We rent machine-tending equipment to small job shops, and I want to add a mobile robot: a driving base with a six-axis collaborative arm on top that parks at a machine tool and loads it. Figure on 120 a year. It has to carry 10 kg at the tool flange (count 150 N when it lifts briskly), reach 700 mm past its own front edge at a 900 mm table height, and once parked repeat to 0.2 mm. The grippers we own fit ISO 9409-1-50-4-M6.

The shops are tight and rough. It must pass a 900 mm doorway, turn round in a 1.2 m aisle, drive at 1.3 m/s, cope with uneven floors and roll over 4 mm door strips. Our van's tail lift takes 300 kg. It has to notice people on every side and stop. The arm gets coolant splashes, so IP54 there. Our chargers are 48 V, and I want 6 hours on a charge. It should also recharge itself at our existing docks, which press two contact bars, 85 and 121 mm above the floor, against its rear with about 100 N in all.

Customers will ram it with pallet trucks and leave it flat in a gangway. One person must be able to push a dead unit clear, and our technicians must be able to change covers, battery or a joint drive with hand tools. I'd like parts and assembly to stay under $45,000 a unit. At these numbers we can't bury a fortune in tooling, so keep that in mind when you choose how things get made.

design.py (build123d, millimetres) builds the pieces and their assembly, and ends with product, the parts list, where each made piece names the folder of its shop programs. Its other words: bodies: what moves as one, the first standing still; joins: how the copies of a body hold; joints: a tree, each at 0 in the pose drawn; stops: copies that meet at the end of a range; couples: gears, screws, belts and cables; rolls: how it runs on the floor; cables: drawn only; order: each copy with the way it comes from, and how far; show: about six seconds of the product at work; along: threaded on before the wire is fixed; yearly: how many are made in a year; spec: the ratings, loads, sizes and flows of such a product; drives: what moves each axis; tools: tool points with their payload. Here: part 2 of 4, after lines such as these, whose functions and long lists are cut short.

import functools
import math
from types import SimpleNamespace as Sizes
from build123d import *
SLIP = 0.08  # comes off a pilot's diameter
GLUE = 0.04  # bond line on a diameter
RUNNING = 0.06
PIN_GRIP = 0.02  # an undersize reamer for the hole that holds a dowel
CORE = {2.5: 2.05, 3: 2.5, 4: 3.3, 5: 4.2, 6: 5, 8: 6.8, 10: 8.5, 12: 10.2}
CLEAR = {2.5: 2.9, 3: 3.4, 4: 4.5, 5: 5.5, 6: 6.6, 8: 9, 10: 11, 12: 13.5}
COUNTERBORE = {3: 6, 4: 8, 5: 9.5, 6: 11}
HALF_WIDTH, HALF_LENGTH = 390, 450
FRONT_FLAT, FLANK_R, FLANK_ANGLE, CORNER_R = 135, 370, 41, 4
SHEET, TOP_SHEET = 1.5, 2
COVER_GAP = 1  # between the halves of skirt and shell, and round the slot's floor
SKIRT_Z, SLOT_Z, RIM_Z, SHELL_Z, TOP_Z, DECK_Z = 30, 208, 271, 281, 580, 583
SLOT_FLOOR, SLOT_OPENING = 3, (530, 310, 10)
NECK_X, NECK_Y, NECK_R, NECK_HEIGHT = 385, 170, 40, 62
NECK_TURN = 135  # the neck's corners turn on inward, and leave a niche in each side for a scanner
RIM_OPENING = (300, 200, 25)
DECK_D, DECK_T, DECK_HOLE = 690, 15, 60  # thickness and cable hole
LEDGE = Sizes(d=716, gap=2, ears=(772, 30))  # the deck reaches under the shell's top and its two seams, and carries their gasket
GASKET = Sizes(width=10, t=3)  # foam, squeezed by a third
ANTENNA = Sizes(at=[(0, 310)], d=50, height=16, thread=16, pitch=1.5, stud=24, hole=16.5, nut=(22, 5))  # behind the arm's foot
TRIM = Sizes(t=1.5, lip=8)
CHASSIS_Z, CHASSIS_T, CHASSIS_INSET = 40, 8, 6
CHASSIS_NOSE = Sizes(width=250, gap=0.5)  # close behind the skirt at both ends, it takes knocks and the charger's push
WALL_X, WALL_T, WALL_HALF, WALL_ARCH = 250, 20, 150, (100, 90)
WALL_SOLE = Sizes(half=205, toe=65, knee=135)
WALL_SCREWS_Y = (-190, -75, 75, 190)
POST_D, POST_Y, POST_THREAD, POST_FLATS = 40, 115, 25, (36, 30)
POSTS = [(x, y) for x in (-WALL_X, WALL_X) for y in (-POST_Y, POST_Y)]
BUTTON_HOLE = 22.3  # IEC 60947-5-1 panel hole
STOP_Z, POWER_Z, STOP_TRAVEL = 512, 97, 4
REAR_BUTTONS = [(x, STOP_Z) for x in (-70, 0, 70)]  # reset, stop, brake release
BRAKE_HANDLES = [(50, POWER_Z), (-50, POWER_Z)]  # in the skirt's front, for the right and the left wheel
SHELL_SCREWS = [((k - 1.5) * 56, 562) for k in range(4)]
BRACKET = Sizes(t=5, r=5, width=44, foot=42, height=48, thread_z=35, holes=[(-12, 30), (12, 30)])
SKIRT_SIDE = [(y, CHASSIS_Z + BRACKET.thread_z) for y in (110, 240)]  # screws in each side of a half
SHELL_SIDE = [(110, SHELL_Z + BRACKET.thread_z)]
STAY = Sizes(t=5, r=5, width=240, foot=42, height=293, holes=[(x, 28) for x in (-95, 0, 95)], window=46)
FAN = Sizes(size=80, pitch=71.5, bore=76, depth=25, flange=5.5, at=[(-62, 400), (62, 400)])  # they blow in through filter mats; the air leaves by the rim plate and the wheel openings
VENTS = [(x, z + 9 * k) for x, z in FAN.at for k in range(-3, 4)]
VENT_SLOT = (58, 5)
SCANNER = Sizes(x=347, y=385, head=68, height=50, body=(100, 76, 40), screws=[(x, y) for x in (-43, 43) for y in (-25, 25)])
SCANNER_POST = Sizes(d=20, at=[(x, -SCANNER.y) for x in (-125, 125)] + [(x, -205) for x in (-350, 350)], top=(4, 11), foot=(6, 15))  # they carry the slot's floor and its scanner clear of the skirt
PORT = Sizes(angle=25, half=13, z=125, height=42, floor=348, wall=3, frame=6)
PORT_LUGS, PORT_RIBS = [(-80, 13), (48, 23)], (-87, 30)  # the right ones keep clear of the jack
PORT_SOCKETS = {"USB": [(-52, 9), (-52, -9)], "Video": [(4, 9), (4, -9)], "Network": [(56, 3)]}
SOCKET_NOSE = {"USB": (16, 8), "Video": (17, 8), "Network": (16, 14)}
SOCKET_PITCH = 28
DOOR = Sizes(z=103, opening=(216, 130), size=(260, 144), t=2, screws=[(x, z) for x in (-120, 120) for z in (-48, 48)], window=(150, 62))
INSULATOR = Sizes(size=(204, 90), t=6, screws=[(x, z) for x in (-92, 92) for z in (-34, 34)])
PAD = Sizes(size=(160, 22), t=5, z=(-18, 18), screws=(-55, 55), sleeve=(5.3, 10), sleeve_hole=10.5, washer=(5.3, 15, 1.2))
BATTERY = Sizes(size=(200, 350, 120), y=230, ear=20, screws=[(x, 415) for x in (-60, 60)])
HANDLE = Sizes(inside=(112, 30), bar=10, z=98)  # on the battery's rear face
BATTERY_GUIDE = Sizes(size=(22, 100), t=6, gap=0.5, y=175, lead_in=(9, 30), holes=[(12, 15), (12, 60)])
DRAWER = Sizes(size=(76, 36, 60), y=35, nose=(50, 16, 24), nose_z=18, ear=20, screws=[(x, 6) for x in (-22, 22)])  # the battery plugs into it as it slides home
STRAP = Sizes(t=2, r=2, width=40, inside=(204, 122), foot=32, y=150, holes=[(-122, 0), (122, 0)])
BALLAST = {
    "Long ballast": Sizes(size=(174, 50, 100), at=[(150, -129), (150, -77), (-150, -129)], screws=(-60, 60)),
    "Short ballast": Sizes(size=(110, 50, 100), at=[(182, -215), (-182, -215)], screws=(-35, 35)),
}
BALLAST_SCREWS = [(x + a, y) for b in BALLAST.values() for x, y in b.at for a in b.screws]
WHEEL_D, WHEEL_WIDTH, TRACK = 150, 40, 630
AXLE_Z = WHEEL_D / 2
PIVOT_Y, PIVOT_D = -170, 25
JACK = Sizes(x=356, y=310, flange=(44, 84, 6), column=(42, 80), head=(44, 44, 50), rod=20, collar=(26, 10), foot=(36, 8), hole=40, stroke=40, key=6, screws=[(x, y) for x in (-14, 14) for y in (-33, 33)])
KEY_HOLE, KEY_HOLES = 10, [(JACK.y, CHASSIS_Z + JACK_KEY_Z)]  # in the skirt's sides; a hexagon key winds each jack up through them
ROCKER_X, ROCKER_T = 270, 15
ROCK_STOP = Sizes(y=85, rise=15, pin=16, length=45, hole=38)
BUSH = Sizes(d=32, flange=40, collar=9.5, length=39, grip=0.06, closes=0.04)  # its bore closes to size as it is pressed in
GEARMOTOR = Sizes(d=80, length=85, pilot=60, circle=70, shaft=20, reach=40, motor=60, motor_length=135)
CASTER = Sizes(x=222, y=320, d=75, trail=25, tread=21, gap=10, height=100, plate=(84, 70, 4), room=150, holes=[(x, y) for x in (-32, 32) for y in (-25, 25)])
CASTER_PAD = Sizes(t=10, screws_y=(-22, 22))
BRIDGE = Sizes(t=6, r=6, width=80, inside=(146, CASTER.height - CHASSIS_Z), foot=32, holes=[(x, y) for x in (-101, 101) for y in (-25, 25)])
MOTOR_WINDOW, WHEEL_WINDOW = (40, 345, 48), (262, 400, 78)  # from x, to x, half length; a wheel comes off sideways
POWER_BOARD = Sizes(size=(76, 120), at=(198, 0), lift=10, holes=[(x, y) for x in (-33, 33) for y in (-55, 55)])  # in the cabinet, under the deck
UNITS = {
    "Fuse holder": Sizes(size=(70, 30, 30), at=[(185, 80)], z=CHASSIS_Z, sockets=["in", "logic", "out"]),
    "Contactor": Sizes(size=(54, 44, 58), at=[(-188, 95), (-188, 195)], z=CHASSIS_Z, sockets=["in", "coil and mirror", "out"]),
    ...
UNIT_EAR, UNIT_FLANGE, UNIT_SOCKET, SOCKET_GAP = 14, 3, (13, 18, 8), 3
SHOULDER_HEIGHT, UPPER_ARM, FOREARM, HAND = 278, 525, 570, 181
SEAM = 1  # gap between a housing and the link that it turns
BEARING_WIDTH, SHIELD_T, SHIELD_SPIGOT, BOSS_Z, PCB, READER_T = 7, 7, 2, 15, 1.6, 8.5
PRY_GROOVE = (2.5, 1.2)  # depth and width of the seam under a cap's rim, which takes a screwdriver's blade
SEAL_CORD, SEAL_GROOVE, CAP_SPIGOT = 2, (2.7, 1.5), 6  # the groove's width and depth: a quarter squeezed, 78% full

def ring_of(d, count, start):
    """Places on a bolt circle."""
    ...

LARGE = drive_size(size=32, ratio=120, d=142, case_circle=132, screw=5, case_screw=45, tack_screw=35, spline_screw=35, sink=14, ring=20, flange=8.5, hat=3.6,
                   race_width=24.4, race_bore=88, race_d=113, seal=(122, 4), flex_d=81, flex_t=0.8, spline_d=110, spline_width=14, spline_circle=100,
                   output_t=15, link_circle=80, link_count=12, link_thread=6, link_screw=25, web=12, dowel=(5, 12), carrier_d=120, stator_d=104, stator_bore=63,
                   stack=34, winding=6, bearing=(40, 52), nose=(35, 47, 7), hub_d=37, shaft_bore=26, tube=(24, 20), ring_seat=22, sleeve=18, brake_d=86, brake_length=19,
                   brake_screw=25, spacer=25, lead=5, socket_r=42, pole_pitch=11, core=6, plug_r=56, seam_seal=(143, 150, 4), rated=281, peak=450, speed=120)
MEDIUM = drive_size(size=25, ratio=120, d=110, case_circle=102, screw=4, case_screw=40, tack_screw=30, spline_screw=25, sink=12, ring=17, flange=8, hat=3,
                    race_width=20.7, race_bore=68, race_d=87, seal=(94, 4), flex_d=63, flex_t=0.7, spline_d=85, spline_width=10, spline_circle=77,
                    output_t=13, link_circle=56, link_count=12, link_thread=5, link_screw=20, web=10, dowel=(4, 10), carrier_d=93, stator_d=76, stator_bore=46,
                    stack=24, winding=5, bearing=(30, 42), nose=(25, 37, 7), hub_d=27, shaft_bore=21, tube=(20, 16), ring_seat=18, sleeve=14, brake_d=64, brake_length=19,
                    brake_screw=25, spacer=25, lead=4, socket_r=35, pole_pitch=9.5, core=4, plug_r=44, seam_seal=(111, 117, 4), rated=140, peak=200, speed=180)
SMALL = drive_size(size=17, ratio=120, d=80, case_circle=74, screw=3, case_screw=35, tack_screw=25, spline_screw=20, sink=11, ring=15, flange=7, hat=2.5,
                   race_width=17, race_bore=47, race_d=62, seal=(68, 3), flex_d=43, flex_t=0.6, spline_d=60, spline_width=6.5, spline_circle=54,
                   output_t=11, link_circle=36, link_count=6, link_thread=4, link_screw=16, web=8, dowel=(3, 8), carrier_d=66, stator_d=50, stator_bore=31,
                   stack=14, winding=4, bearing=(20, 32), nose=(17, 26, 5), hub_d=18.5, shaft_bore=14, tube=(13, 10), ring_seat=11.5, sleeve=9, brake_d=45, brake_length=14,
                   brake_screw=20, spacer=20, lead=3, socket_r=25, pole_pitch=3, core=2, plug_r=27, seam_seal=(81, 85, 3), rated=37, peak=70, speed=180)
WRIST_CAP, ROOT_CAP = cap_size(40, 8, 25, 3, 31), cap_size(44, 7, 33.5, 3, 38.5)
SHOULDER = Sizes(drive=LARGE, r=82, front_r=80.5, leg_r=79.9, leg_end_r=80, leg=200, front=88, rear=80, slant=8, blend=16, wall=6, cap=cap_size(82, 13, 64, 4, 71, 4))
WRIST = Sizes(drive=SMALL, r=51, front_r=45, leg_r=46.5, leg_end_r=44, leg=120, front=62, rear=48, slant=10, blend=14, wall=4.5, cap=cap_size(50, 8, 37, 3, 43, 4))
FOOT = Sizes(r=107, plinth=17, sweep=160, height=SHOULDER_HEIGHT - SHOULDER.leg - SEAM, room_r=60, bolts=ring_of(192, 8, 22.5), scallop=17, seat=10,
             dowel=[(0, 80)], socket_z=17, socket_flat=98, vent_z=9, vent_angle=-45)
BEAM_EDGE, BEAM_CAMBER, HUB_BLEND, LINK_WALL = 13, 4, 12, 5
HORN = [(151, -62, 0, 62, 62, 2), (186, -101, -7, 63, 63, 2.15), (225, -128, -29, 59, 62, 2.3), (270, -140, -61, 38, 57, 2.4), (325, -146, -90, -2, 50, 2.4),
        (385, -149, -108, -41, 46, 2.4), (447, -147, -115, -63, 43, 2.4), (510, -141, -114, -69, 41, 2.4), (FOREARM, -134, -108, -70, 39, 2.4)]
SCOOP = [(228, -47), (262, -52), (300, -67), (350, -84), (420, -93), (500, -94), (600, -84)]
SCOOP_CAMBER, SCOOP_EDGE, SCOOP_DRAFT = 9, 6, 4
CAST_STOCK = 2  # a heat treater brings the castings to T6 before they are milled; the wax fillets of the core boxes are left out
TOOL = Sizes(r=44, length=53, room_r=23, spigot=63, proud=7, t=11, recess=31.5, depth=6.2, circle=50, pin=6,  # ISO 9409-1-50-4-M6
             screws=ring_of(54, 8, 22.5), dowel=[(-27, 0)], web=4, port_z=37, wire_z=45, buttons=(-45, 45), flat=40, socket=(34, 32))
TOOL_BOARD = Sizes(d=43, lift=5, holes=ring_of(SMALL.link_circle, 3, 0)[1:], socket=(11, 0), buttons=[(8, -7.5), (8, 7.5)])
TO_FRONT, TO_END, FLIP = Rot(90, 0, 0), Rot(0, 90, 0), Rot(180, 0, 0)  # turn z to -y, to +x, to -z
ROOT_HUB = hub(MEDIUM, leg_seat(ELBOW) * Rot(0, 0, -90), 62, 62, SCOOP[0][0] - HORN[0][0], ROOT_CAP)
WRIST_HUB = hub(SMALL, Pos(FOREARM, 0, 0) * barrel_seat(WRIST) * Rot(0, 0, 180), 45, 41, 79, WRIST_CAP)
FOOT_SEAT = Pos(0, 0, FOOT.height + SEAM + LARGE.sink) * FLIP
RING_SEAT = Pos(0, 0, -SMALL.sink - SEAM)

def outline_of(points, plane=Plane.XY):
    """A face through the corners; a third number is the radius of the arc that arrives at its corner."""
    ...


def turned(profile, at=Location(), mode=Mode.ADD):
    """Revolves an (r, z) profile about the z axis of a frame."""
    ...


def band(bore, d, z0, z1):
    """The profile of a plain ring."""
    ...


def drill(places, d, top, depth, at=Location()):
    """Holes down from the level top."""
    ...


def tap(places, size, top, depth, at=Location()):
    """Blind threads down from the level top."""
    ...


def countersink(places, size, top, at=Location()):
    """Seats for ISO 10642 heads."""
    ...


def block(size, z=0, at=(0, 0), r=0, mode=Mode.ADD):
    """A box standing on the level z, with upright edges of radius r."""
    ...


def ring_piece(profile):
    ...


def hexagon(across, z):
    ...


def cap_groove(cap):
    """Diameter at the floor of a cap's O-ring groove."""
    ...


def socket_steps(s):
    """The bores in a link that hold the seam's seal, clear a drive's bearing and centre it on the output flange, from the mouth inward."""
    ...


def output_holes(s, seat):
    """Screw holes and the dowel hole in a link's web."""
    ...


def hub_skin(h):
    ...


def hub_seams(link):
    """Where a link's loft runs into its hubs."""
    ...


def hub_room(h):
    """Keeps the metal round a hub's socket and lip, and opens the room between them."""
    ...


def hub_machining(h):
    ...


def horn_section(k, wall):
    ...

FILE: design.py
def scoop(wall, face):
    """What is cut from the forearm to clear the root cap and the wrist, from x = face on."""
    sections = []
    for z in (-80, 0, 80):
        start = face - SCOOP_DRAFT * abs(z) / 80
        line = [(start if k == 0 else x, y - wall - SCOOP_CAMBER * abs(z) / 80, z) for k, (x, y) in enumerate(SCOOP)]
        back = Wire.make_polygon([line[-1], (line[-1][0], 90, z), (start, 90, z), line[0]], close=False)
        sections.append(Wire([Edge.make_spline(line), *back.edges()]))
    return Solid.make_loft(sections)


def forearm_skin():
    with BuildPart() as skin:
        loft([horn_section(k, 0) for k in range(len(HORN))])
        add(scoop(0, SCOOP[0][0] - 0.5), mode=Mode.SUBTRACT)
        fillet([e for e in skin.edges() if e.bounding_box().size.X > 200 and abs(e.center().Z) > 20], SCOOP_EDGE)
        turned(band(0, 2 * ROOT_CAP.r + 1, -6, 0), ROOT_HUB.cap_at)
        hub_skin(WRIST_HUB)
        fillet(hub_seams(skin), HUB_BLEND)
    return skin.part


def forearm_room():
    floor = HORN[0][0] - ROOT_HUB.mouth + MEDIUM.z_out + MEDIUM.web + CAST_STOCK
    with BuildPart() as room:
        loft([horn_section(k, LINK_WALL) for k in range(len(HORN))])
        add(scoop(LINK_WALL + 1, SCOOP[0][0] - ROOT_CAP.lip), mode=Mode.SUBTRACT)
        split(bisect_by=Plane.YZ.offset(floor - 18), keep=Keep.TOP)
        block((40, 150, 160), -80, (floor - 20, 75 - MEDIUM.output_d / 2 - 7), mode=Mode.SUBTRACT)
        hub_room(WRIST_HUB)
    return room.part


def make_forearm():
    with BuildPart() as arm:
        add(forearm_skin())
        add(forearm_room(), mode=Mode.SUBTRACT)
        hub_machining(ROOT_HUB)
        hub_machining(WRIST_HUB)
    return arm.part


def cap_profile(cap):
    spigot, groove = cap.opening - 0.05, cap_groove(cap) / 2
    far, near = -(CAP_SPIGOT + SEAL_GROOVE[0]) / 2, -(CAP_SPIGOT - SEAL_GROOVE[0]) / 2
    return [(0, cap.height - 3), (cap.opening - 4, cap.height - 3), (cap.opening - 4, -CAP_SPIGOT), (spigot, -CAP_SPIGOT, "c"), (spigot, far), (groove, far), (groove, near), (spigot, near), (spigot, 0),
            (cap.r - PRY_GROOVE[0], 0), (cap.r - PRY_GROOVE[0], PRY_GROOVE[1]), (cap.r, PRY_GROOVE[1]), (cap.r, cap.height - cap_edge(cap)), (cap.r - cap_edge(cap), cap.height, -cap_edge(cap)), (0, cap.height)]


def cap_edge(cap):
    return min(4, cap.r - math.hypot(*cap.holes[0]) - COUNTERBORE[cap.screw] / 2)


CAP_GRIP = 3.5  # metal under a cap screw's head


def make_cap(cap):
    with BuildPart() as piece:
        turned(cap_profile(cap))
        drill(cap.holes, CLEAR[cap.screw], cap.height, cap.height)
        drill(cap.holes, COUNTERBORE[cap.screw], cap.height, cap.height - CAP_GRIP)
    return piece.part


def foot_profile():
    level = lambda z: FOOT.height + SEAM + LARGE.sink - z
    web = level(LARGE.z_out + LARGE.web)
    return [(FOOT.room_r, 0, "c"), (FOOT.r, 0, "c"), (FOOT.r, FOOT.plinth), (SHOULDER.leg_end_r, FOOT.height, FOOT.sweep),
            *[(r, level(z)) for r, z in socket_steps(LARGE)], (LARGE.link_bore / 2, web), (FOOT.room_r, web)]


SOCKET_AT = Pos(FOOT.socket_flat, 0, FOOT.socket_z) * TO_END
VENT_AT = Rot(0, 0, FOOT.vent_angle) * Pos(FOOT.r - 2, 0, FOOT.vent_z) * TO_END
SOCKET_SPOT, VENT_SPOT, FOOT_WAY, FOOT_WAY_DEPTH = 32, 14, 12, 47


def make_foot():
    with BuildPart() as foot:
        turned(foot_profile())
        output_holes(LARGE, FOOT_SEAT)
        with BuildSketch(Plane.XY.offset(FOOT.seat)):
            with PolarLocations(math.hypot(*FOOT.bolts[0]) + 10, len(FOOT.bolts), 22.5):
                SlotCenterToCenter(20, FOOT.scallop)
        extrude(amount=FOOT.height, mode=Mode.SUBTRACT)
        drill(FOOT.bolts, CLEAR[8], FOOT.seat, FOOT.seat)
        drill([(x, -y) for x, y in FOOT.dowel], 6, 0, 10, FLIP)
        drill([(0, 0)], SOCKET_SPOT, 20, 20, SOCKET_AT)
        drill([(0, 0)], 20, 0, 12, SOCKET_AT)
        drill([(0, 0)], 18.5, 0, 16, SOCKET_AT)
        drill([(0, 0)], FOOT_WAY, 0, FOOT_WAY_DEPTH, SOCKET_AT)
        drill([(0, 0)], VENT_SPOT, 5, 5, VENT_AT)
        drill([(0, 0)], 8, 0, 10, VENT_AT)
        drill([(0, 0)], CORE[8], 0, FOOT.r - FOOT.room_r, VENT_AT)
    return foot.part


def make_pendant_socket():
    """Metal M20 circular connector with its coupling ring and blanking cap."""
    with BuildPart() as socket:
        turned([(0, -9), (10, -9, "c"), (10, 0), (15, 0), (15, 8), (13, 8), (13, 11), (15.5, 11, "c"), (15.5, 20, "c"), (13, 20), (13, 23), (15.5, 23, "c"), (15.5, 32, "c"), (8, 32), (8, 49, "c"), (0, 49)])
        extrude(hexagon(17, 38), amount=8)
    return socket.part


def make_vent_plug():
    return ring_piece([(0, -7), (4, -7, "c"), (4, 0), (6, 0), (6, 4, "c"), (0, 4)])


TOOL_SEAT_Z = HAND - WRIST.leg - SEAM - TOOL.t
RING_FLOOR = SMALL.z_out + TOOL.web - SMALL.sink - SEAM
TOOL_BOARD_Z = RING_FLOOR + TOOL_BOARD.lift


def ring_profile():
    level = lambda z: z - SMALL.sink - SEAM
    return [(TOOL.r, 0, "c"), (TOOL.r, TOOL.length, "c"), (TOOL.spigot / 2, TOOL.length, "c"), (TOOL.spigot / 2, TOOL_SEAT_Z), (TOOL.room_r, TOOL_SEAT_Z), (TOOL.room_r, RING_FLOOR),
            (SMALL.link_bore / 2, RING_FLOOR), *[(r, level(z)) for r, z in socket_steps(SMALL)[::-1]]]


TOOL_SOCKET_AT = Pos(TOOL.flat, 0, TOOL.port_z) * TO_END
TOOL_BUTTONS_AT = [Rot(0, 0, a) * Pos(TOOL.r - 2, 0, TOOL.port_z) * TO_END for a in TOOL.buttons]
TOOL_SOCKET_SCREWS = [(x, y) for x in (-11, 11) for y in (-12, 12)]
TOOL_WAY = Sizes(x=TOOL.port_z - TOOL.wire_z, size=(15, 5), depth=TOOL.flat - TOOL.room_r + 2)  # passes a JST GH plug of 8 poles, 11.3 x 4.2
BUTTON_WAY = Sizes(d=6, depth=TOOL.r - TOOL.room_r - 1)  # passes a JST SH plug, 3 x 2.8; on the button's axis, so that the lead turns with it
TOOL_DOWEL = (3, 8)
BUTTON = Sizes(spot=22, thread=16, pitch=1, length=4, tapped=5.5, depth=7)


def make_end_ring():
    with BuildPart() as ring:
        turned(ring_profile())
        output_holes(SMALL, RING_SEAT)
        drill(TOOL_BOARD.holes, 3, RING_FLOOR, TOOL.web)
        tap(TOOL.screws, 3, TOOL_SEAT_Z, 6)
        drill(TOOL.dowel, TOOL_DOWEL[0] - PIN_GRIP, TOOL_SEAT_Z, 6)
        block((10, 40, 40), TOOL.port_z - TOOL.socket[1] / 2 - 1, (TOOL.flat + 5, 0), mode=Mode.SUBTRACT)
        with BuildSketch(Plane(TOOL_SOCKET_AT)):
            with Locations((TOOL_WAY.x, 0)):
                SlotOverall(*TOOL_WAY.size, rotation=90)
        extrude(amount=-TOOL_WAY.depth, mode=Mode.SUBTRACT)
        tap(TOOL_SOCKET_SCREWS, 2.5, 0, 5, TOOL_SOCKET_AT)
        for at in TOOL_BUTTONS_AT:
            drill([(0, 0)], BUTTON.spot, 5, 5, at)
            drill([(0, 0)], BUTTON.thread, 0, BUTTON.tapped, at)
            drill([(0, 0)], BUTTON.thread - BUTTON.pitch, 0, BUTTON.depth, at)
            drill([(0, 0)], BUTTON_WAY.d, 0, BUTTON_WAY.depth, at)
    return ring.part


TOOL_THREADS, TOOL_THREAD, TOOL_PIN = ring_of(TOOL.circle, 4, 45), 8, [(TOOL.circle / 2, 0)]


def tool_flange_profile():
    rim, floor = (TOOL.spigot - 0.04) / 2, TOOL.t - TOOL.depth
    return [(0, 0), (rim, 0, "c"), (rim, TOOL.t, "c"), (TOOL.recess / 2, TOOL.t, "c"), (TOOL.recess / 2, floor), (0, floor)]


def make_tool_flange():
    """ISO 9409-1-50-4-M6."""
    with BuildPart() as flange:
        turned(tool_flange_profile())
        tap(TOOL_THREADS, 6, TOOL.t, TOOL_THREAD)
        drill(TOOL.dowel, TOOL_DOWEL[0], TOOL.t, TOOL.t)
        drill(TOOL_PIN, TOOL.pin, TOOL.t, TOOL.depth + 1)
        drill(TOOL.screws, CLEAR[3], TOOL.t, TOOL.t)
        drill(TOOL.screws, COUNTERBORE[3], TOOL.t, 3.5)
    return flange.part


def make_tool_socket():
    """Flange socket for the tool's supply and signals, with its dust cap."""
    with BuildPart() as socket:
        block((TOOL.socket[1], TOOL.socket[0], 12), r=3)
        turned([(0, 12), (10, 12), (10, 16), (11, 16), (11, 25, "c"), (6, 25), (6, 23.5), (0, 23.5)])
        drill(TOOL_SOCKET_SCREWS, CLEAR[2.5], 12, 12)
        drill(TOOL_SOCKET_SCREWS, 5, 12, 4)
    return socket.part


@functools.cache
def make_tool_button():
    """The switch lies in the head, outside the ring; only its lead comes through the stud."""
    return ring_piece([(0, -BUTTON.length), (BUTTON.thread / 2, -BUTTON.length, "c"), (BUTTON.thread / 2, 0), (10.5, 0), (10.5, 8, "c"), (8, 8), (8, 11, "c"), (0, 11)])


def make_tool_board():
    with BuildPart() as board:
        with BuildSketch():
            Circle(TOOL_BOARD.d / 2)
        extrude(amount=PCB)
        drill(TOOL_BOARD.holes, 3.2, PCB, PCB)
    return board.part


# ================================================================ body
ON_SIDE = Location(Plane.YZ)  # a plate's x along the body's y, its y up
TURNED_ROUND = Rot(0, 0, 180)
FLANK_CENTRE = (FRONT_FLAT, FLANK_R - HALF_LENGTH)


def on_flank(r, angle):
    """A point of the right front flank, at an angle from straight ahead."""
    return FLANK_CENTRE[0] + r * math.sin(math.radians(angle)), FLANK_CENTRE[1] - r * math.cos(math.radians(angle))


def corner_y(inset=0):
    x, y = on_flank(FLANK_R - inset, FLANK_ANGLE)
    return y + (HALF_WIDTH - inset - x) * math.tan(math.radians(FLANK_ANGLE))


def plan(inset=0, corner=None):
    """The body's outline from above."""
    side = HALF_WIDTH - inset
    with BuildSketch() as sketch:
        with BuildLine():
            Line((0, inset - HALF_LENGTH), on_flank(FLANK_R - inset, 0))
            RadiusArc(on_flank(FLANK_R - inset, 0), on_flank(FLANK_R - inset, FLANK_ANGLE), inset - FLANK_R)
            Polyline(on_flank(FLANK_R - inset, FLANK_ANGLE), (side, corner_y(inset)), (side, 0))
            mirror(about=Plane.YZ)
            mirror(about=Plane.XZ)
        make_face()
        fillet([v for v in sketch.vertices() if abs(abs(v.X) - side) < 0.01 and abs(v.Y) > 1], corner or CORNER_R - inset)
    return sketch.sketch


def front_half():
    split(bisect_by=Plane.XZ.offset(COVER_GAP / 2), keep=Keep.TOP)


def half_wall(outside, inside, z0, z1):
    """The front half of a sheet wall between two outlines."""
    extrude(Pos(0, 0, z0) * outside, amount=z1 - z0)
    extrude(Pos(0, 0, z0) * inside, amount=z1 - z0, mode=Mode.SUBTRACT)
    front_half()


FRONT_FACE = Pos(0, -HALF_LENGTH, 0) * TO_FRONT  # x across, y up, z out
DOOR_AT = TURNED_ROUND * FRONT_FACE * Pos(0, DOOR.z, 0)
CLINCH_HOLE = 5.4


def side_screws(places):
    """Frames on the right and the left side of a front half; z points out."""
    return [Pos(way * HALF_WIDTH, -y, z) * Rot(0, 90 * way, 0) for way in (1, -1) for y, z in places]


def cover_half(z0, z1, places):
    """The side screws' holes are a size larger, so that the half can be set level."""
    half_wall(plan(), plan(SHEET), z0, z1)
    for at in side_screws(places):
        drill([(0, 0)], CLEAR[6], 0, SHEET, at)


def flank_sector(r0, r1, half):
    """The part of the right front flank that lies within half of the socket panel's middle."""
    a, b = PORT.angle - half, PORT.angle + half
    return outline_of([on_flank(r0, a), on_flank(r1, a), (*on_flank(r1, b), -r1), on_flank(r0, b)])


def skirt_half():
    cover_half(SKIRT_Z, SLOT_Z, SKIRT_SIDE)
    for at in side_screws(KEY_HOLES):
        drill([(0, 0)], KEY_HOLE, 0, SHEET, at)


def make_skirt_front():
    with BuildPart() as skirt:
        skirt_half()
        drill([(0, POWER_Z), *BRAKE_HANDLES], BUTTON_HOLE, 0, SHEET, FRONT_FACE)
        extrude(Pos(0, 0, PORT.z) * flank_sector(FLANK_R - 20, FLANK_R + 5, PORT.half), amount=PORT.height / 2, both=True, mode=Mode.SUBTRACT)
    return skirt.part


def make_skirt_rear():
    with BuildPart() as skirt:
        skirt_half()
        with BuildSketch(Plane(FRONT_FACE)):
            with Locations((0, DOOR.z)):
                RectangleRounded(*DOOR.opening, 5)
        extrude(amount=-SHEET, mode=Mode.SUBTRACT)
        drill([(x, DOOR.z + z) for x, z in DOOR.screws], CLINCH_HOLE, 0, SHEET, FRONT_FACE)
    return skirt.part


# Front, rear, right and left; a side scanner is screwed to both halves of the slot's floor.
SCANNERS_AT = [Rot(0, 0, angle) * Pos(0, -reach, SLOT_Z - SLOT_FLOOR) for angle, reach in ((0, SCANNER.y), (180, SCANNER.y), (90, SCANNER.x), (-90, SCANNER.x))]


def slot_floor_blank():
    with BuildSketch() as sketch:
        add(plan(SHEET + COVER_GAP))
        RectangleRounded(*SLOT_OPENING, mode=Mode.SUBTRACT)
        with Locations(*placed(SCANNERS_AT, [(0, 0)])):
            Circle(SCANNER.head / 2 + 1, mode=Mode.SUBTRACT)
        with Locations(*placed(SCANNERS_AT, SCANNER.screws)):
            Circle(CLEAR[4] / 2, mode=Mode.SUBTRACT)
        front_half()
    return sketch.sketch


def make_slot_floor():
    with BuildPart() as floor:
        extrude(slot_floor_blank(), amount=SLOT_FLOOR)
        drill(SCANNER_POST.at, CLEAR[SCANNER_POST.top[0]], SLOT_FLOOR, SLOT_FLOOR)
        countersink(SCANNER_POST.at, SCANNER_POST.top[0], SLOT_FLOOR)
    return floor.part


SCANNER_POST_LENGTH = SLOT_Z - SLOT_FLOOR - CHASSIS_Z


def post_profile(d, length):
    return [(0, 0), (d / 2, 0, "c"), (d / 2, length, "c"), (0, length)]


def make_scanner_post():
    (top, top_depth), (foot, foot_depth) = SCANNER_POST.top, SCANNER_POST.foot
    with BuildPart() as post:
        turned(post_profile(SCANNER_POST.d, SCANNER_POST_LENGTH))
        tap([(0, 0)], top, SCANNER_POST_LENGTH, top_depth)
        tap([(0, 0)], foot, 0, foot_depth, FLIP)
    return post.part


NICHE_WALL = (NECK_Y - NECK_R * (1 - math.cos(math.radians(NECK_TURN))) - COVER_GAP / 2) / math.sin(math.radians(NECK_TURN))  # from the corner to the seam


def on_neck(r, angle, run=0):
    """A point of the neck's right front corner, at an angle from straight ahead, or a run beyond it."""
    return tuple((Pos(NECK_X - NECK_R, NECK_R - NECK_Y) * Rot(0, 0, angle) * Pos(run, -r)).position)[:2]


def make_neck_wall():
    outer, inner = NECK_R, NECK_R - SHEET
    section = [(0, -NECK_Y), on_neck(outer, 0), (*on_neck(outer, NECK_TURN), -outer), on_neck(outer, NECK_TURN, NICHE_WALL),
               on_neck(inner, NECK_TURN, NICHE_WALL), on_neck(inner, NECK_TURN), (*on_neck(inner, 0), inner), (0, SHEET - NECK_Y)]
    with BuildPart() as wall:
        extrude(outline_of(section), amount=NECK_HEIGHT, dir=(0, 0, 1))
        mirror(about=Plane.YZ)
    return wall.part


def shell_half():
    cover_half(SHELL_Z, TOP_Z, SHELL_SIDE)
    drill(SHELL_SCREWS, CLEAR[5], 0, SHEET, FRONT_FACE)


def make_shell_front():
    with BuildPart() as shell:
        shell_half()
        drill([(0, STOP_Z)], BUTTON_HOLE, 0, SHEET, FRONT_FACE)
    return shell.part


def make_shell_rear():
    with BuildPart() as shell:
        shell_half()
        drill(REAR_BUTTONS, BUTTON_HOLE, 0, SHEET, FRONT_FACE)
        with BuildSketch(Plane(FRONT_FACE)):
            with Locations(*VENTS):
                SlotOverall(*VENT_SLOT)
        extrude(amount=-SHEET, mode=Mode.SUBTRACT)
    return shell.part


def make_shell_top():
    with BuildPart() as top:
        extrude(plan(SHEET), amount=TOP_SHEET)
        drill([(0, 0)], DECK_D + 2, TOP_SHEET, TOP_SHEET)
        front_half()
    return top.part


def placed(frames, places):
    """Places on each of several frames, seen from above."""
    return [tuple((at * Pos(x, y)).position)[:2] for at in frames for x, y in places]


def unit_screws(u):
    x, y = u.size[0] / 2 + UNIT_EAR / 2, u.size[1] / 2 - 12
    return [(a, b) for a in (-x, x) for b in ((-y, y) if u.size[1] > 100 else (0,))]


def unit_holes(z):
    return [(x + a, y + b) for u in UNITS.values() if u.z == z for x, y in u.at for a, b in unit_screws(u)]


def unit_sockets(u):
    """The sockets stand in one or two rows along the middle of the case's top."""
    room = u.size[0] - 4
    rows = math.ceil(len(u.sockets) * (UNIT_SOCKET[0] + SOCKET_GAP) / room)
    count = math.ceil(len(u.sockets) / rows)
    pitch = min(room / count, 40)
    return {name: ((k % count - (count - 1) / 2) * pitch, (k // count - (rows - 1) / 2) * (UNIT_SOCKET[1] + SOCKET_GAP)) for k, name in enumerate(u.sockets)}


def make_unit(name):
    u = UNITS[name]
    with BuildPart() as unit:
        block(u.size, r=4)
        block((u.size[0] + 2 * UNIT_EAR, u.size[1] - 10, UNIT_FLANGE))
        drill(unit_screws(u), CLEAR[4], UNIT_FLANGE, UNIT_FLANGE)
        for at in unit_sockets(u).values():
            block(UNIT_SOCKET, u.size[2], at)
        if u.size[1] >= 100:
            with BuildSketch(Plane.XY.offset(u.size[2])):
                with Locations(*[(0, way * y) for way in (-1, 1) for y in range(25, u.size[1] // 2 - 6, 10)]):
                    Rectangle(u.size[0] - 16, 5)
            extrude(amount=-6, mode=Mode.SUBTRACT)
    return unit.part


STAYS_AT = [turn * Pos(0, SHEET - HALF_LENGTH, SHELL_Z) for turn in (Location(), TURNED_ROUND)]
BRACKETS_AT, UPPER_BRACKETS_AT = [[Pos(way * (HALF_WIDTH - SHEET), end * y, z - BRACKET.thread_z) * Rot(0, 0, 90 * way) for way in (1, -1) for end in (-1, 1) for y, z in places] for places in (SKIRT_SIDE, SHELL_SIDE)]
BRIDGES_AT = [Pos(x, CASTER.y, CHASSIS_Z) for x in (CASTER.x, -CASTER.x)]
STRAP_AT = Pos(0, STRAP.y, CHASSIS_Z)
PORT_AT = Pos(*on_flank(PORT.floor, PORT.angle), CHASSIS_Z) * Rot(0, 0, PORT.angle)
POWER_BOARD_AT = Pos(*POWER_BOARD.at, SHELL_Z + POWER_BOARD.lift)
JACKS_AT = [Pos(way * JACK.x, y, CHASSIS_Z) * Rot(0, 0, 90 - 90 * way) for y in (-JACK.y, JACK.y) for way in (1, -1)]
GUIDES_AT = [Pos(way * (BATTERY.size[0] / 2 + BATTERY_GUIDE.gap), BATTERY_GUIDE.y, CHASSIS_Z + BATTERY_GUIDE.t / 2) * Rot(0, 90 - 90 * way, 0) for way in (1, -1)]
GUIDE_SCREWS, SCANNER_POSTS = placed(GUIDES_AT, BATTERY_GUIDE.holes), placed([Location(), TURNED_ROUND], SCANNER_POST.at)
WALL_SCREWS = [(x, y) for x in (-WALL_X, WALL_X) for y in WALL_SCREWS_Y]
RIM_SCREWS = [(x, 0) for x in (-WALL_X, WALL_X)]
CHASSIS_THREADS = {4: unit_holes(CHASSIS_Z), 6: placed(BRIDGES_AT, BRIDGE.holes) + placed(JACKS_AT, JACK.screws),
                   5: placed([PORT_AT], PORT_LUGS) + placed([STRAP_AT], STRAP.holes) + placed(BRACKETS_AT, BRACKET.holes) + BATTERY.screws + DRAWER.screws + GUIDE_SCREWS}
RIM_THREADS = {3: placed([POWER_BOARD_AT], POWER_BOARD.holes), 4: unit_holes(SHELL_Z), 5: placed(STAYS_AT, STAY.holes) + placed(UPPER_BRACKETS_AT, BRACKET.holes)}


def chassis_blank():
    with BuildSketch() as sketch:
        add(plan(CHASSIS_INSET, 10))
        RectangleRounded(CHASSIS_NOSE.width, 2 * (HALF_LENGTH - SHEET - CHASSIS_NOSE.gap), 3)
        for way in (-1, 1):
            for x0, x1, half in (MOTOR_WINDOW, WHEEL_WINDOW):
                with Locations((way * (x0 + x1) / 2, 0)):
                    RectangleRounded(x1 - x0, 2 * half, 8, mode=Mode.SUBTRACT)
        with GridLocations(2 * CASTER.x, 2 * CASTER.y, 2, 2):
            Circle(CASTER.room / 2, mode=Mode.SUBTRACT)
        with GridLocations(2 * JACK.x, 2 * JACK.y, 2, 2):
            Circle(JACK.hole / 2, mode=Mode.SUBTRACT)
    return sketch.sketch


def make_chassis_plate():
    with BuildPart() as plate:
        extrude(chassis_blank(), amount=CHASSIS_T)
        drill(WALL_SCREWS + BALLAST_SCREWS, CLEAR[8], CHASSIS_T, CHASSIS_T)
        drill(SCANNER_POSTS, CLEAR[SCANNER_POST.foot[0]], CHASSIS_T, CHASSIS_T)
        for size, places in CHASSIS_THREADS.items():
            drill(places, size, CHASSIS_T, CHASSIS_T)
    return plate.part


def make_ballast(name):
    b = BALLAST[name]
    with BuildPart() as bar:
        block(b.size)
        tap([(x, 0) for x in b.screws], 8, 0, 15, FLIP)
    return bar.part


def rim_blank():
    with BuildSketch() as sketch:
        add(plan())
        RectangleRounded(*RIM_OPENING, mode=Mode.SUBTRACT)
        with Locations(*POSTS):
            Circle(CLEAR[12] / 2, mode=Mode.SUBTRACT)
        with Locations(*RIM_SCREWS):
            Circle(CLEAR[10] / 2, mode=Mode.SUBTRACT)
    return sketch.sketch


def make_rim_plate():
    t = SHELL_Z - RIM_Z
    with BuildPart() as plate:
        extrude(rim_blank(), amount=t)
        for size, places in RIM_THREADS.items():
            drill(places, size, t, t)
    return plate.part


def deck_blank():
    with BuildSketch() as sketch:
        Circle(LEDGE.d / 2)
        RectangleRounded(*LEDGE.ears, 5)
        Circle(DECK_HOLE / 2, mode=Mode.SUBTRACT)
        with Locations(*ANTENNA.at):
            Circle(ANTENNA.hole / 2, mode=Mode.SUBTRACT)
    return sketch.sketch


LEDGE_T = DECK_T - (DECK_Z - TOP_Z) - TOP_SHEET - LEDGE.gap


def make_deck():
    with BuildPart() as deck:
        extrude(deck_blank(), amount=DECK_T)
        turned(band(DECK_D, LEDGE.ears[0] + 2, LEDGE_T, DECK_T), mode=Mode.SUBTRACT)
        drill(POSTS, CLEAR[12], DECK_T, DECK_T)
        countersink(POSTS, 12, DECK_T)
        drill(FOOT.bolts, 8, DECK_T, DECK_T)
        drill(FOOT.dowel, 6 - PIN_GRIP, DECK_T, DECK_T)
    return deck.part


def make_deck_gasket():
    """Tape round the deck, and out along each seam of the shell's top."""
    with BuildPart() as gasket:
        with BuildSketch():
            Circle(DECK_D / 2 + GASKET.width)
            Rectangle(LEDGE.ears[0], GASKET.width)
            Circle(DECK_D / 2, mode=Mode.SUBTRACT)
        extrude(amount=GASKET.t)
    return gasket.part


def make_antenna():
    r, stud = ANTENNA.d / 2, ANTENNA.thread / 2
    return ring_piece([(0, -ANTENNA.stud), (stud, -ANTENNA.stud, "c"), (stud, 0), (r, 0), (r, ANTENNA.height - 8), (r - 8, ANTENNA.height, -8), (0, ANTENNA.height)])


def make_rim_trim():
    """Lines the opening through which the harness rises."""
    (width, length, r), t = RIM_OPENING, SHELL_Z - RIM_Z
    with BuildPart() as trim:
        block((width + 2 * TRIM.lip, length + 2 * TRIM.lip, TRIM.t), r=r + TRIM.lip)
        block((width - GLUE, length - GLUE, t + 1), -t - 1, r=r)
        block((width - 2 * TRIM.t, length - 2 * TRIM.t, 2 * t), -t - 1, r=r - TRIM.t, mode=Mode.SUBTRACT)
    return trim.part


def make_deck_grommet():
    bore, seat, lip = DECK_HOLE / 2 - TRIM.t, (DECK_HOLE - GLUE) / 2, DECK_HOLE / 2 + 3
    return ring_piece([(bore, -DECK_T - 1), (seat, -DECK_T - 1), (seat, 0), (lip, 0), (lip, TRIM.t), (bore, TRIM.t, "c")])


POST_LENGTH = DECK_Z - DECK_T - SHELL_Z


def make_post():
    with BuildPart() as post:
        turned(post_profile(POST_D, POST_LENGTH))
        tap([(0, 0)], 12, POST_LENGTH, POST_THREAD)
        tap([(0, 0)], 12, 0, POST_THREAD, FLIP)
        for way in (-1, 1):
            block((10, POST_D, POST_FLATS[1]), POST_LENGTH - POST_FLATS[1], (way * (POST_FLATS[0] / 2 + 5), 0), mode=Mode.SUBTRACT)
    return post.part


WALL_HEIGHT = RIM_Z - CHASSIS_Z
WALL_PIVOT, WALL_STOP = (PIVOT_Y, AXLE_Z - CHASSIS_Z), (ROCK_STOP.y, AXLE_Z - CHASSIS_Z + ROCK_STOP.rise)
WALL_TOP, WALL_FOOT = Pos(0, WALL_HEIGHT, 0) * Rot(-90, 0, 0), TO_FRONT  # x along the wall, z out of the edge
WALL_FRONT = Pos(-WALL_SOLE.half, WALL_PIVOT[1], 0) * Rot(0, -90, 0)
WALL_THREAD, SET_SCREW = 22, 20


def wall_blank(stock=0):
    with BuildSketch() as sketch:
        end = [(WALL_SOLE.half, -stock), (WALL_SOLE.half, WALL_SOLE.toe), (WALL_HALF, WALL_SOLE.knee), (WALL_HALF, WALL_HEIGHT + stock)]
        Polygon(*end, *[(-y, z) for y, z in end[::-1]], align=None)
        fillet([v for v in sketch.vertices() if 1 < v.Y < WALL_HEIGHT - 1], 20)
        RectangleRounded(WALL_ARCH[0], 2 * WALL_ARCH[1], 30, mode=Mode.SUBTRACT)
        with Locations((0, 155)):
            SlotOverall(220, 70, mode=Mode.SUBTRACT)
    return sketch.sketch

def make_side_wall():
    with BuildPart() as wall:
        extrude(wall_blank(), amount=WALL_T / 2, both=True)
        drill([WALL_PIVOT], PIVOT_D, WALL_T / 2, WALL_T)
        drill([WALL_STOP], ROCK_STOP.pin - PIN_GRIP, WALL_T / 2, WALL_T)
        tap([(y, 0) for y in WALL_SCREWS_Y], 8, 0, 15, WALL_FOOT)
        tap([(-POST_Y, 0), (POST_Y, 0)], 12, 0, WALL_THREAD, WALL_TOP)
        tap([(0, 0)], 10, 0, WALL_THREAD, WALL_TOP)
        drill([(0, 0)], 8, 0, WALL_SOLE.half + PIVOT_Y - 9, WALL_FRONT)
    return wall.part


def angle_bracket(b):
    """The upright leg's outside lies on y = 0, the foot's underside on z = 0."""
    outer = b.r + b.t
    section = [(b.foot, 0), (b.foot, b.t), (outer, b.t), (b.t, outer, b.r), (b.t, b.height), (0, b.height), (0, outer), (outer, 0, -outer)]
    extrude(outline_of(section, Plane.YZ), amount=b.width / 2, both=True)


def make_cover_bracket():
    with BuildPart() as bracket:
        angle_bracket(BRACKET)
        drill(BRACKET.holes, CLEAR[5], BRACKET.t, BRACKET.t)
        drill([(0, BRACKET.thread_z)], 5, 0, BRACKET.t, TO_FRONT)
    return bracket.part


FAN_SCREWS = [(x, y) for x in (-FAN.pitch / 2, FAN.pitch / 2) for y in (-FAN.pitch / 2, FAN.pitch / 2)]
STAY_FANS = [(x, z - SHELL_Z) for x, z in FAN.at]
STAY_WINDOWS = [(x, z - SHELL_Z) for x, z in REAR_BUTTONS]
STAY_THREADS = {5: [(x, z - SHELL_Z) for x, z in SHELL_SCREWS], 4: [(x + a, z + b) for x, z in STAY_FANS for a, b in FAN_SCREWS]}


def make_shell_stay():
    with BuildPart() as stay:
        angle_bracket(STAY)
        drill(STAY.holes, CLEAR[5], STAY.t, STAY.t)
        drill(STAY_WINDOWS, STAY.window, 0, STAY.t, TO_FRONT)
        drill(STAY_FANS, FAN.bore, 0, STAY.t, TO_FRONT)
        for size, places in STAY_THREADS.items():
            drill(places, size, 0, STAY.t, TO_FRONT)
    return stay.part


def top_hat(b):
    """Two feet on z = 0 and a raised middle."""
    x, z, outer = b.inside[0] / 2, b.inside[1], b.r + b.t
    section = [(0, z), (x - b.r, z), (x, z - b.r, b.r), (x, outer), (x + outer, 0, -outer), (x + b.t + b.foot, 0), (x + b.t + b.foot, b.t), (x + outer, b.t),
               (x + b.t, outer, b.r), (x + b.t, z - b.r), (x - b.r, z + b.t, -outer), (0, z + b.t)]
    extrude(outline_of(section, Plane.XZ), amount=b.width / 2, both=True)
    mirror(about=Plane.YZ)


def make_caster_bridge():
    with BuildPart() as bridge:
        top_hat(BRIDGE)
        drill(BRIDGE.holes, CLEAR[6], BRIDGE.t, BRIDGE.t)
        drill(CASTER.holes, 6, BRIDGE.inside[1] + BRIDGE.t, BRIDGE.t)
    return bridge.part


def make_battery_strap():
    with BuildPart() as strap:
        top_hat(STRAP)
        drill(STRAP.holes, CLEAR[5], STRAP.t, STRAP.t)
    return strap.part


def make_battery_guide():
    """Its face for the battery lies on x = 0 and flares toward the door; turned over, it serves the other side."""
    (width, length), (flare, run), t = BATTERY_GUIDE.size, BATTERY_GUIDE.lead_in, BATTERY_GUIDE.t
    with BuildPart() as guide:
        extrude(outline_of([(0, 0), (width, 0), (width, length), (flare, length), (0, length - run)]), amount=t / 2, both=True)
        drill(BATTERY_GUIDE.holes, CLEAR[5], t / 2, t)
    return guide.part


DRAWER_POLES = {"minus": -27, "charge": -9, "data": 9, "plus": 27}
DRAWER_TIP = DRAWER.y + DRAWER.size[1] / 2 + DRAWER.nose[1]


def make_drawer_connector():
    with BuildPart() as connector:
        block(DRAWER.size, at=(0, DRAWER.y), r=3)
        block(DRAWER.nose, DRAWER.nose_z, (0, DRAWER_TIP - DRAWER.nose[1] / 2))
        chamfer(connector.edges().group_by(Axis.Y)[-1], 2)
        block((DRAWER.size[0] - 10, DRAWER.ear + 2, 3), at=(0, DRAWER.y - (DRAWER.size[1] + DRAWER.ear) / 2 + 1))
        drill(DRAWER.screws, CLEAR[5], 3, 3)
    return connector.part


def make_battery():
    with BuildPart() as battery:
        block(BATTERY.size, r=8)
        block((BATTERY.size[0] - 40, BATTERY.ear + 2, 3), at=(0, (BATTERY.size[1] + BATTERY.ear) / 2 - 1))
        drill([(x, y - BATTERY.y) for x, y in BATTERY.screws], CLEAR[5], 3, 3)
        block((DRAWER.nose[0] + 2, DRAWER.nose[1], DRAWER.nose[2] + 2), DRAWER.nose_z - 1, (0, DRAWER_TIP - DRAWER.nose[1] / 2 - BATTERY.y), mode=Mode.SUBTRACT)
        with BuildSketch(Plane.XY.offset(HANDLE.z)):
            with Locations((0, BATTERY.size[1] / 2)):
                RectangleRounded(HANDLE.inside[0] + 2 * HANDLE.bar, 2 * (HANDLE.inside[1] + HANDLE.bar), 2 * HANDLE.bar)
                RectangleRounded(HANDLE.inside[0], 2 * HANDLE.inside[1], HANDLE.bar, mode=Mode.SUBTRACT)
        extrude(amount=HANDLE.bar)
    return battery.part


def make_battery_door():
    with BuildPart() as door:
        block((*DOOR.size, DOOR.t), r=6)
        block((*DOOR.window, DOOR.t), r=5, mode=Mode.SUBTRACT)
        drill(DOOR.screws + INSULATOR.screws, CLEAR[4], DOOR.t, DOOR.t)
    return door.part


PAD_SCREWS = [(x, z) for z in PAD.z for x in PAD.screws]
PAD_TERMINALS, PAD_SCREW, PAD_NUT, LUG = PAD_SCREWS[1:3], 20, (5, 8, 4.7, 6.2), (5.3, 10, 1)  # pad, brass sleeve, washer and lug are clamped metal on metal; the plastic takes no preload
LUG_Z = DOOR.t - PAD.washer[2]


def make_pad_insulator():
    with BuildPart() as plate:
        block((*INSULATOR.size, INSULATOR.t), r=6)
        drill(INSULATOR.screws, CLEAR[4], INSULATOR.t, INSULATOR.t)
        drill(PAD_SCREWS, PAD.sleeve_hole, INSULATOR.t, INSULATOR.t)
    return plate.part


def rounded(width, length, r):
    with BuildSketch() as sketch:
        RectangleRounded(width, length, r)
    return sketch.sketch


def make_charging_pad():
    with BuildPart() as pad:
        block((*PAD.size, PAD.t), r=5)
        drill([(x, 0) for x in PAD.screws], CLEAR[5], PAD.t, PAD.t)
        countersink([(x, 0) for x in PAD.screws], 5, PAD.t)
    return pad.part


PORT_FACE = Pos(0, 0, PORT.z - CHASSIS_Z) * TO_FRONT


def make_socket_panel():
    """A recessed panel that stands on the chassis, close behind the skirt's opening."""
    half = FLANK_R * math.sin(math.radians(PORT.half))
    outer, top = half + PORT.frame, PORT.z - CHASSIS_Z + PORT.height / 2 + PORT.wall
    with BuildPart() as panel:
        block((2 * outer, 30, PORT.height + 2 * PORT.wall), top - PORT.height - 2 * PORT.wall, (0, -15))
        with Locations((0, PORT.floor, 0)):
            Cylinder(FLANK_R - SHEET - 1, 2 * top, mode=Mode.INTERSECT)
        block((2 * half, 30, PORT.height), top - PORT.height - PORT.wall, (0, -15), mode=Mode.SUBTRACT)
        block((2 * outer, PORT.wall, top), at=(0, PORT.wall / 2))
        for (x, y), rib in zip(PORT_LUGS, PORT_RIBS):
            left, right, depth = rib - PORT.wall / 2, x + 9, y + 8
            block((right - left, depth, 5), at=((left + right) / 2, depth / 2))
            extrude(outline_of([(0, 0), (depth, 0), (depth, 5), (0, top)], Plane.YZ.offset(rib)), amount=PORT.wall / 2, both=True)
        drill(PORT_LUGS, CLEAR[5], 5, 5)
        for kind, places in PORT_SOCKETS.items():
            with BuildSketch(Plane(PORT_FACE)):
                with Locations(*places):
                    Rectangle(SOCKET_NOSE[kind][0] + 0.6, SOCKET_NOSE[kind][1] + 0.6)
            extrude(amount=-PORT.wall, mode=Mode.SUBTRACT)
            drill([(x + way * SOCKET_PITCH / 2, z) for x, z in places for way in (-1, 1)], CLEAR[3], 0, PORT.wall, PORT_FACE)
    return panel.part


SOCKET_SCREWS, SOCKET_DEPTH = [(-SOCKET_PITCH / 2, 0), (SOCKET_PITCH / 2, 0)], 12


def make_panel_socket(kind):
    width, height = SOCKET_NOSE[kind]
    with BuildPart() as socket:
        block((SOCKET_PITCH + 8, height + 4, SOCKET_DEPTH), -PORT.wall - SOCKET_DEPTH, r=3)
        block((width, height, PORT.wall), -PORT.wall)
        block((width - 3, height - 3, 9), -9, mode=Mode.SUBTRACT)
        drill(SOCKET_SCREWS, 3, -PORT.wall, 7)
    return socket.part


def make_scanner():
    with BuildPart() as scanner:
        block(SCANNER.body, -SCANNER.body[2], r=8)
        top, r = SLOT_FLOOR + SCANNER.height, SCANNER.head / 2
        turned([(0, 0), (r, 0), (r, 10), (r - 1.5, 10), (r - 0.5, top - 7), (r, top - 7), (r, top - 2), (r - 2, top), (0, top)])
        drill(SCANNER.screws, 4, 0, 10)
    return scanner.part


def make_fan():
    with BuildPart() as fan:
        block((FAN.size, FAN.size, FAN.flange), r=4)
        turned(band(0, FAN.size - 1, 0, FAN.depth))
        turned(band(32, FAN.bore, 0, FAN.depth), mode=Mode.SUBTRACT)
        with Locations((0, 0, 1.5)):
            Box(FAN.bore + 1, 3, 3)
            Box(3, FAN.bore + 1, 3)
        with Locations((0, 0, 14)):
            with PolarLocations(26, 7):
                Box(22, 18, 1.2, rotation=(35, 0, 0))
        for d in range(42, FAN.bore, 12):
            turned(band(d - 3, d, FAN.depth - 1.5, FAN.depth))
        with Locations((0, 0, FAN.depth - 0.75)):
            Box(FAN.bore + 1, 2, 1.5)
            Box(2, FAN.bore + 1, 1.5)
        drill(FAN_SCREWS, CLEAR[4], FAN.flange, FAN.flange)
    return fan.part


def make_filter_mat():
    """It lies in the stay's bore, between the fan's struts and the shell."""
    return ring_piece(band(0, FAN.bore, 0, STAY.t))


def make_stop_button():
    return ring_piece([(0, -34), (10, -34), (10, -14), (11, -14, "c"), (11, 0), (14, 0), (14, 10, "c"), (6, 10), (6, -STOP_TRAVEL - 2), (0, -STOP_TRAVEL - 2)])


def make_stop_knob():
    under = 10 + STOP_TRAVEL
    return ring_piece([(0, -1), (5.95, -1), (5.95, under), (13, under), (15.5, under + 4), (15.5, under + 11), (0, under + 16, -28)])


def make_power_bezel():
    return ring_piece([(0, -30), (10, -30), (10, -14), (11, -14, "c"), (11, 0), (14, 0), (14, 1), (12, 2.5), (9.5, 2.5), (9.5, -2), (0, -2)])


def make_power_button():
    return ring_piece([(0, -2), (9.45, -2), (9.45, 2), (7, 2), (7, 3, "c"), (0, 3)])


def make_brake_handle():
    """Pulled out and turned, it locks, and holds a wheel's brake open through its cable."""
    return ring_piece([(0, -30), (10, -30), (10, -14), (11, -14, "c"), (11, 0), (14, 0), (14, 3, "c"), (6, 3), (6, 8), (13, 8, "c"), (13, 14, "c"), (0, 14)])


def make_power_board():
    with BuildPart() as board:
        block((*POWER_BOARD.size, PCB), r=3)
        drill(POWER_BOARD.holes, 3.2, PCB, PCB)
    return board.part


# ================================================================ running gear
ROCKER_PAD_Z, ROCKER_HEEL = CASTER.height + CASTER_PAD.t, -245
ROCKER_FOOT = Pos(-CASTER.y, ROCKER_PAD_Z - AXLE_Z, 0) * TO_FRONT
GEARMOTOR_SCREWS = ring_of(GEARMOTOR.circle, 4, 45)


def rocker_blank(stock=0):
    """Seen from the right, with the wheel's axis at the origin."""
    pad, nose = ROCKER_PAD_Z - AXLE_Z, -CASTER.y - 35
    with BuildSketch() as sketch:
        tail, low, high = ROCK_STOP.y + 32, ROCK_STOP.rise - 32, ROCK_STOP.rise + 32
        Polygon((40, -44), (60, low), (tail, low), (tail, high), (-70, high), (-230, 66), (nose, pad + 28), (nose, pad - stock), (ROCKER_HEEL, pad - stock), (ROCKER_HEEL, pad - 4),
                (PIVOT_Y - 25, -28), (-70, -28), (-44, -44), align=None)
        fillet([v for v in sketch.vertices() if v.X > ROCKER_HEEL + 1], 16)
    return sketch.sketch


def make_rocker():
    with BuildPart() as rocker:
        extrude(rocker_blank(), amount=ROCKER_T / 2, both=True)
        for places, d in (([(0, 0)], GEARMOTOR.pilot), ([(PIVOT_Y, 0)], BUSH.d), ([(ROCK_STOP.y, ROCK_STOP.rise)], ROCK_STOP.hole), (GEARMOTOR_SCREWS, CLEAR[6])):
            drill(places, d, ROCKER_T / 2, ROCKER_T)
        tap([(y, 0) for y in CASTER_PAD.screws_y], 8, 0, 15, ROCKER_FOOT)
    return rocker.part


PAD_REACH = ROCKER_X + ROCKER_T / 2 - CASTER.x
PAD_HOLES = [(PAD_REACH, y) for y in CASTER_PAD.screws_y]


def caster_pad_blank():
    with BuildSketch() as sketch:
        with Locations((13, 0)):
            RectangleRounded(CASTER.plate[0] + 26, CASTER.plate[1], 6)
    return sketch.sketch


def make_caster_pad():
    with BuildPart() as pad:
        extrude(caster_pad_blank(), amount=CASTER_PAD.t)
        drill(PAD_HOLES, CLEAR[8], CASTER_PAD.t, CASTER_PAD.t)
        drill(CASTER.holes, 6, CASTER_PAD.t, CASTER_PAD.t)
    return pad.part


def bush_profile():
    bore, seat, end = (PIVOT_D + BUSH.closes) / 2, (BUSH.d + BUSH.grip) / 2, BUSH.length - BUSH.collar
    return [(bore, -BUSH.collar, "c"), (BUSH.flange / 2, -BUSH.collar, "c"), (BUSH.flange / 2, 0), (seat, 0), (seat, end, "c"), (bore, end, "c")]


def make_rocker_bush():
    with BuildPart() as bush:
        turned(bush_profile())
    return bush.part


COLLAR = Sizes(d=40, width=16, x=ROCKER_X - BUSH.collar + BUSH.length + 0.3)  # DIN 705 A 25
SHAFT_HALF, SHAFT_D = 320, PIVOT_D - RUNNING


def make_pivot_shaft():
    with BuildPart() as shaft:
        turned([(0, -SHAFT_HALF), (SHAFT_D / 2, -SHAFT_HALF, "c"), (SHAFT_D / 2, SHAFT_HALF, "c"), (0, SHAFT_HALF)])
    return shaft.part


def make_shaft_collar():
    with BuildPart() as collar:
        turned(band(PIVOT_D, COLLAR.d, 0, COLLAR.width))
        drill([(0, 0)], 8, COLLAR.d / 2, COLLAR.d / 2, Pos(0, 0, COLLAR.width / 2) * Rot(-90, 0, 0))
    return collar.part


SHAFT_SHOULDER, KEY_SIZE, KEY_Z = 5, (6, 28), 22  # DIN 6885 A 6 x 6 x 28
MOTOR_SOCKET = (0, GEARMOTOR.motor / 2 + 12, -GEARMOTOR.length - 75)


def make_gearmotor():
    """z is the wheel's axis and points outward from the flange; y is up."""
    g = GEARMOTOR
    with BuildPart() as motor:
        turned([(0, -g.length), (g.d / 2, -g.length, "c"), (g.d / 2, 0, "c"), ((g.pilot - SLIP) / 2, 0), ((g.pilot - SLIP) / 2, 4, "c"), (12.55, 4), (12.55, -28), (17, -28), (17, -36), (0, -36)])
        block((g.motor, g.motor, g.motor_length), -g.length - g.motor_length, r=7)
        block((24, 14, 36), MOTOR_SOCKET[2] - 18, (0, MOTOR_SOCKET[1] - 7))
        drill(GEARMOTOR_SCREWS, 6, 0, 14)
    return motor.part


def key_outline():
    with BuildSketch(Plane.XZ.offset(3.5 - GEARMOTOR.shaft / 2)) as sketch:
        with Locations((0, KEY_Z)):
            SlotOverall(KEY_SIZE[1], KEY_SIZE[0], rotation=90)
    return sketch.sketch


def make_gearmotor_shaft():
    g = GEARMOTOR
    with BuildPart() as shaft:
        turned([(0, -35.9), (16.9, -35.9), (16.9, -28.1), (12.5, -28.1), (12.5, SHAFT_SHOULDER), ((g.shaft - 0.02) / 2, SHAFT_SHOULDER), ((g.shaft - 0.02) / 2, g.reach, "c"), (0, g.reach)])
        extrude(key_outline(), amount=-KEY_SIZE[0], mode=Mode.SUBTRACT)
        drill([(0, 0)], 6, g.reach, 16)
    return shaft.part


def make_wheel_key():
    with BuildPart() as key:
        extrude(key_outline(), amount=-KEY_SIZE[0])
    return key.part


HUB_END, WHEEL_WASHER, WEDGE_WASHER = GEARMOTOR.reach + 1, (6.6, 30, 3), (6.5, 10.8, 1.8)


def make_drive_wheel():
    bore, r = GEARMOTOR.shaft / 2, WHEEL_D / 2
    z0 = TRACK / 2 - ROCKER_X - WHEEL_WIDTH / 2
    z1 = z0 + WHEEL_WIDTH
    with BuildPart() as wheel:
        turned([(bore, SHAFT_SHOULDER, "c"), (22, SHAFT_SHOULDER), (22, z0 + 6), (r - 20, z0 + 6), (r - 18, z0), (r - 4, z0), (r, z0 + 4, -4), (r, z1 - 4), (r - 4, z1, -4),
                (r - 18, z1), (r - 20, HUB_END), (bore, HUB_END)])
        block((KEY_SIZE[0] + 0.02, 6, HUB_END), SHAFT_SHOULDER, (0, bore - 0.2), mode=Mode.SUBTRACT)
    return wheel.part


def make_caster_plate():
    """The underside of what carries the caster is z = 0."""
    with BuildPart() as plate:
        block(CASTER.plate, -CASTER.plate[2], r=6)
        turned([(0, -2), (22, -2), (22, -9), (8, -9), (8, -14), (13, -14), (13, -17), (0, -17)])
        drill(CASTER.holes, CLEAR[6], 0, CASTER.plate[2])
    return plate.part


CASTER_AXLE = Pos(0, CASTER.trail, CASTER.d / 2 - CASTER.height) * TO_END


def make_caster_fork():
    axle = CASTER.d / 2 - CASTER.height
    with BuildPart() as fork:
        turned([(0, -17.1), (13.1, -17.1), (13.1, -13.95), (8.05, -13.95), (8.05, -9.05), (22, -9.05), (22, -22), (0, -22)])
        extrude(outline_of([(-18, -21), (CASTER.trail - 10, axle - 6), (CASTER.trail + 11, axle - 6, -12), (20, -21)], Plane.YZ), amount=CASTER.gap / 2 - 0.3, both=True)
        drill([(0, 0)], 10.1, CASTER.gap, 2 * CASTER.gap, CASTER_AXLE)
    return fork.part
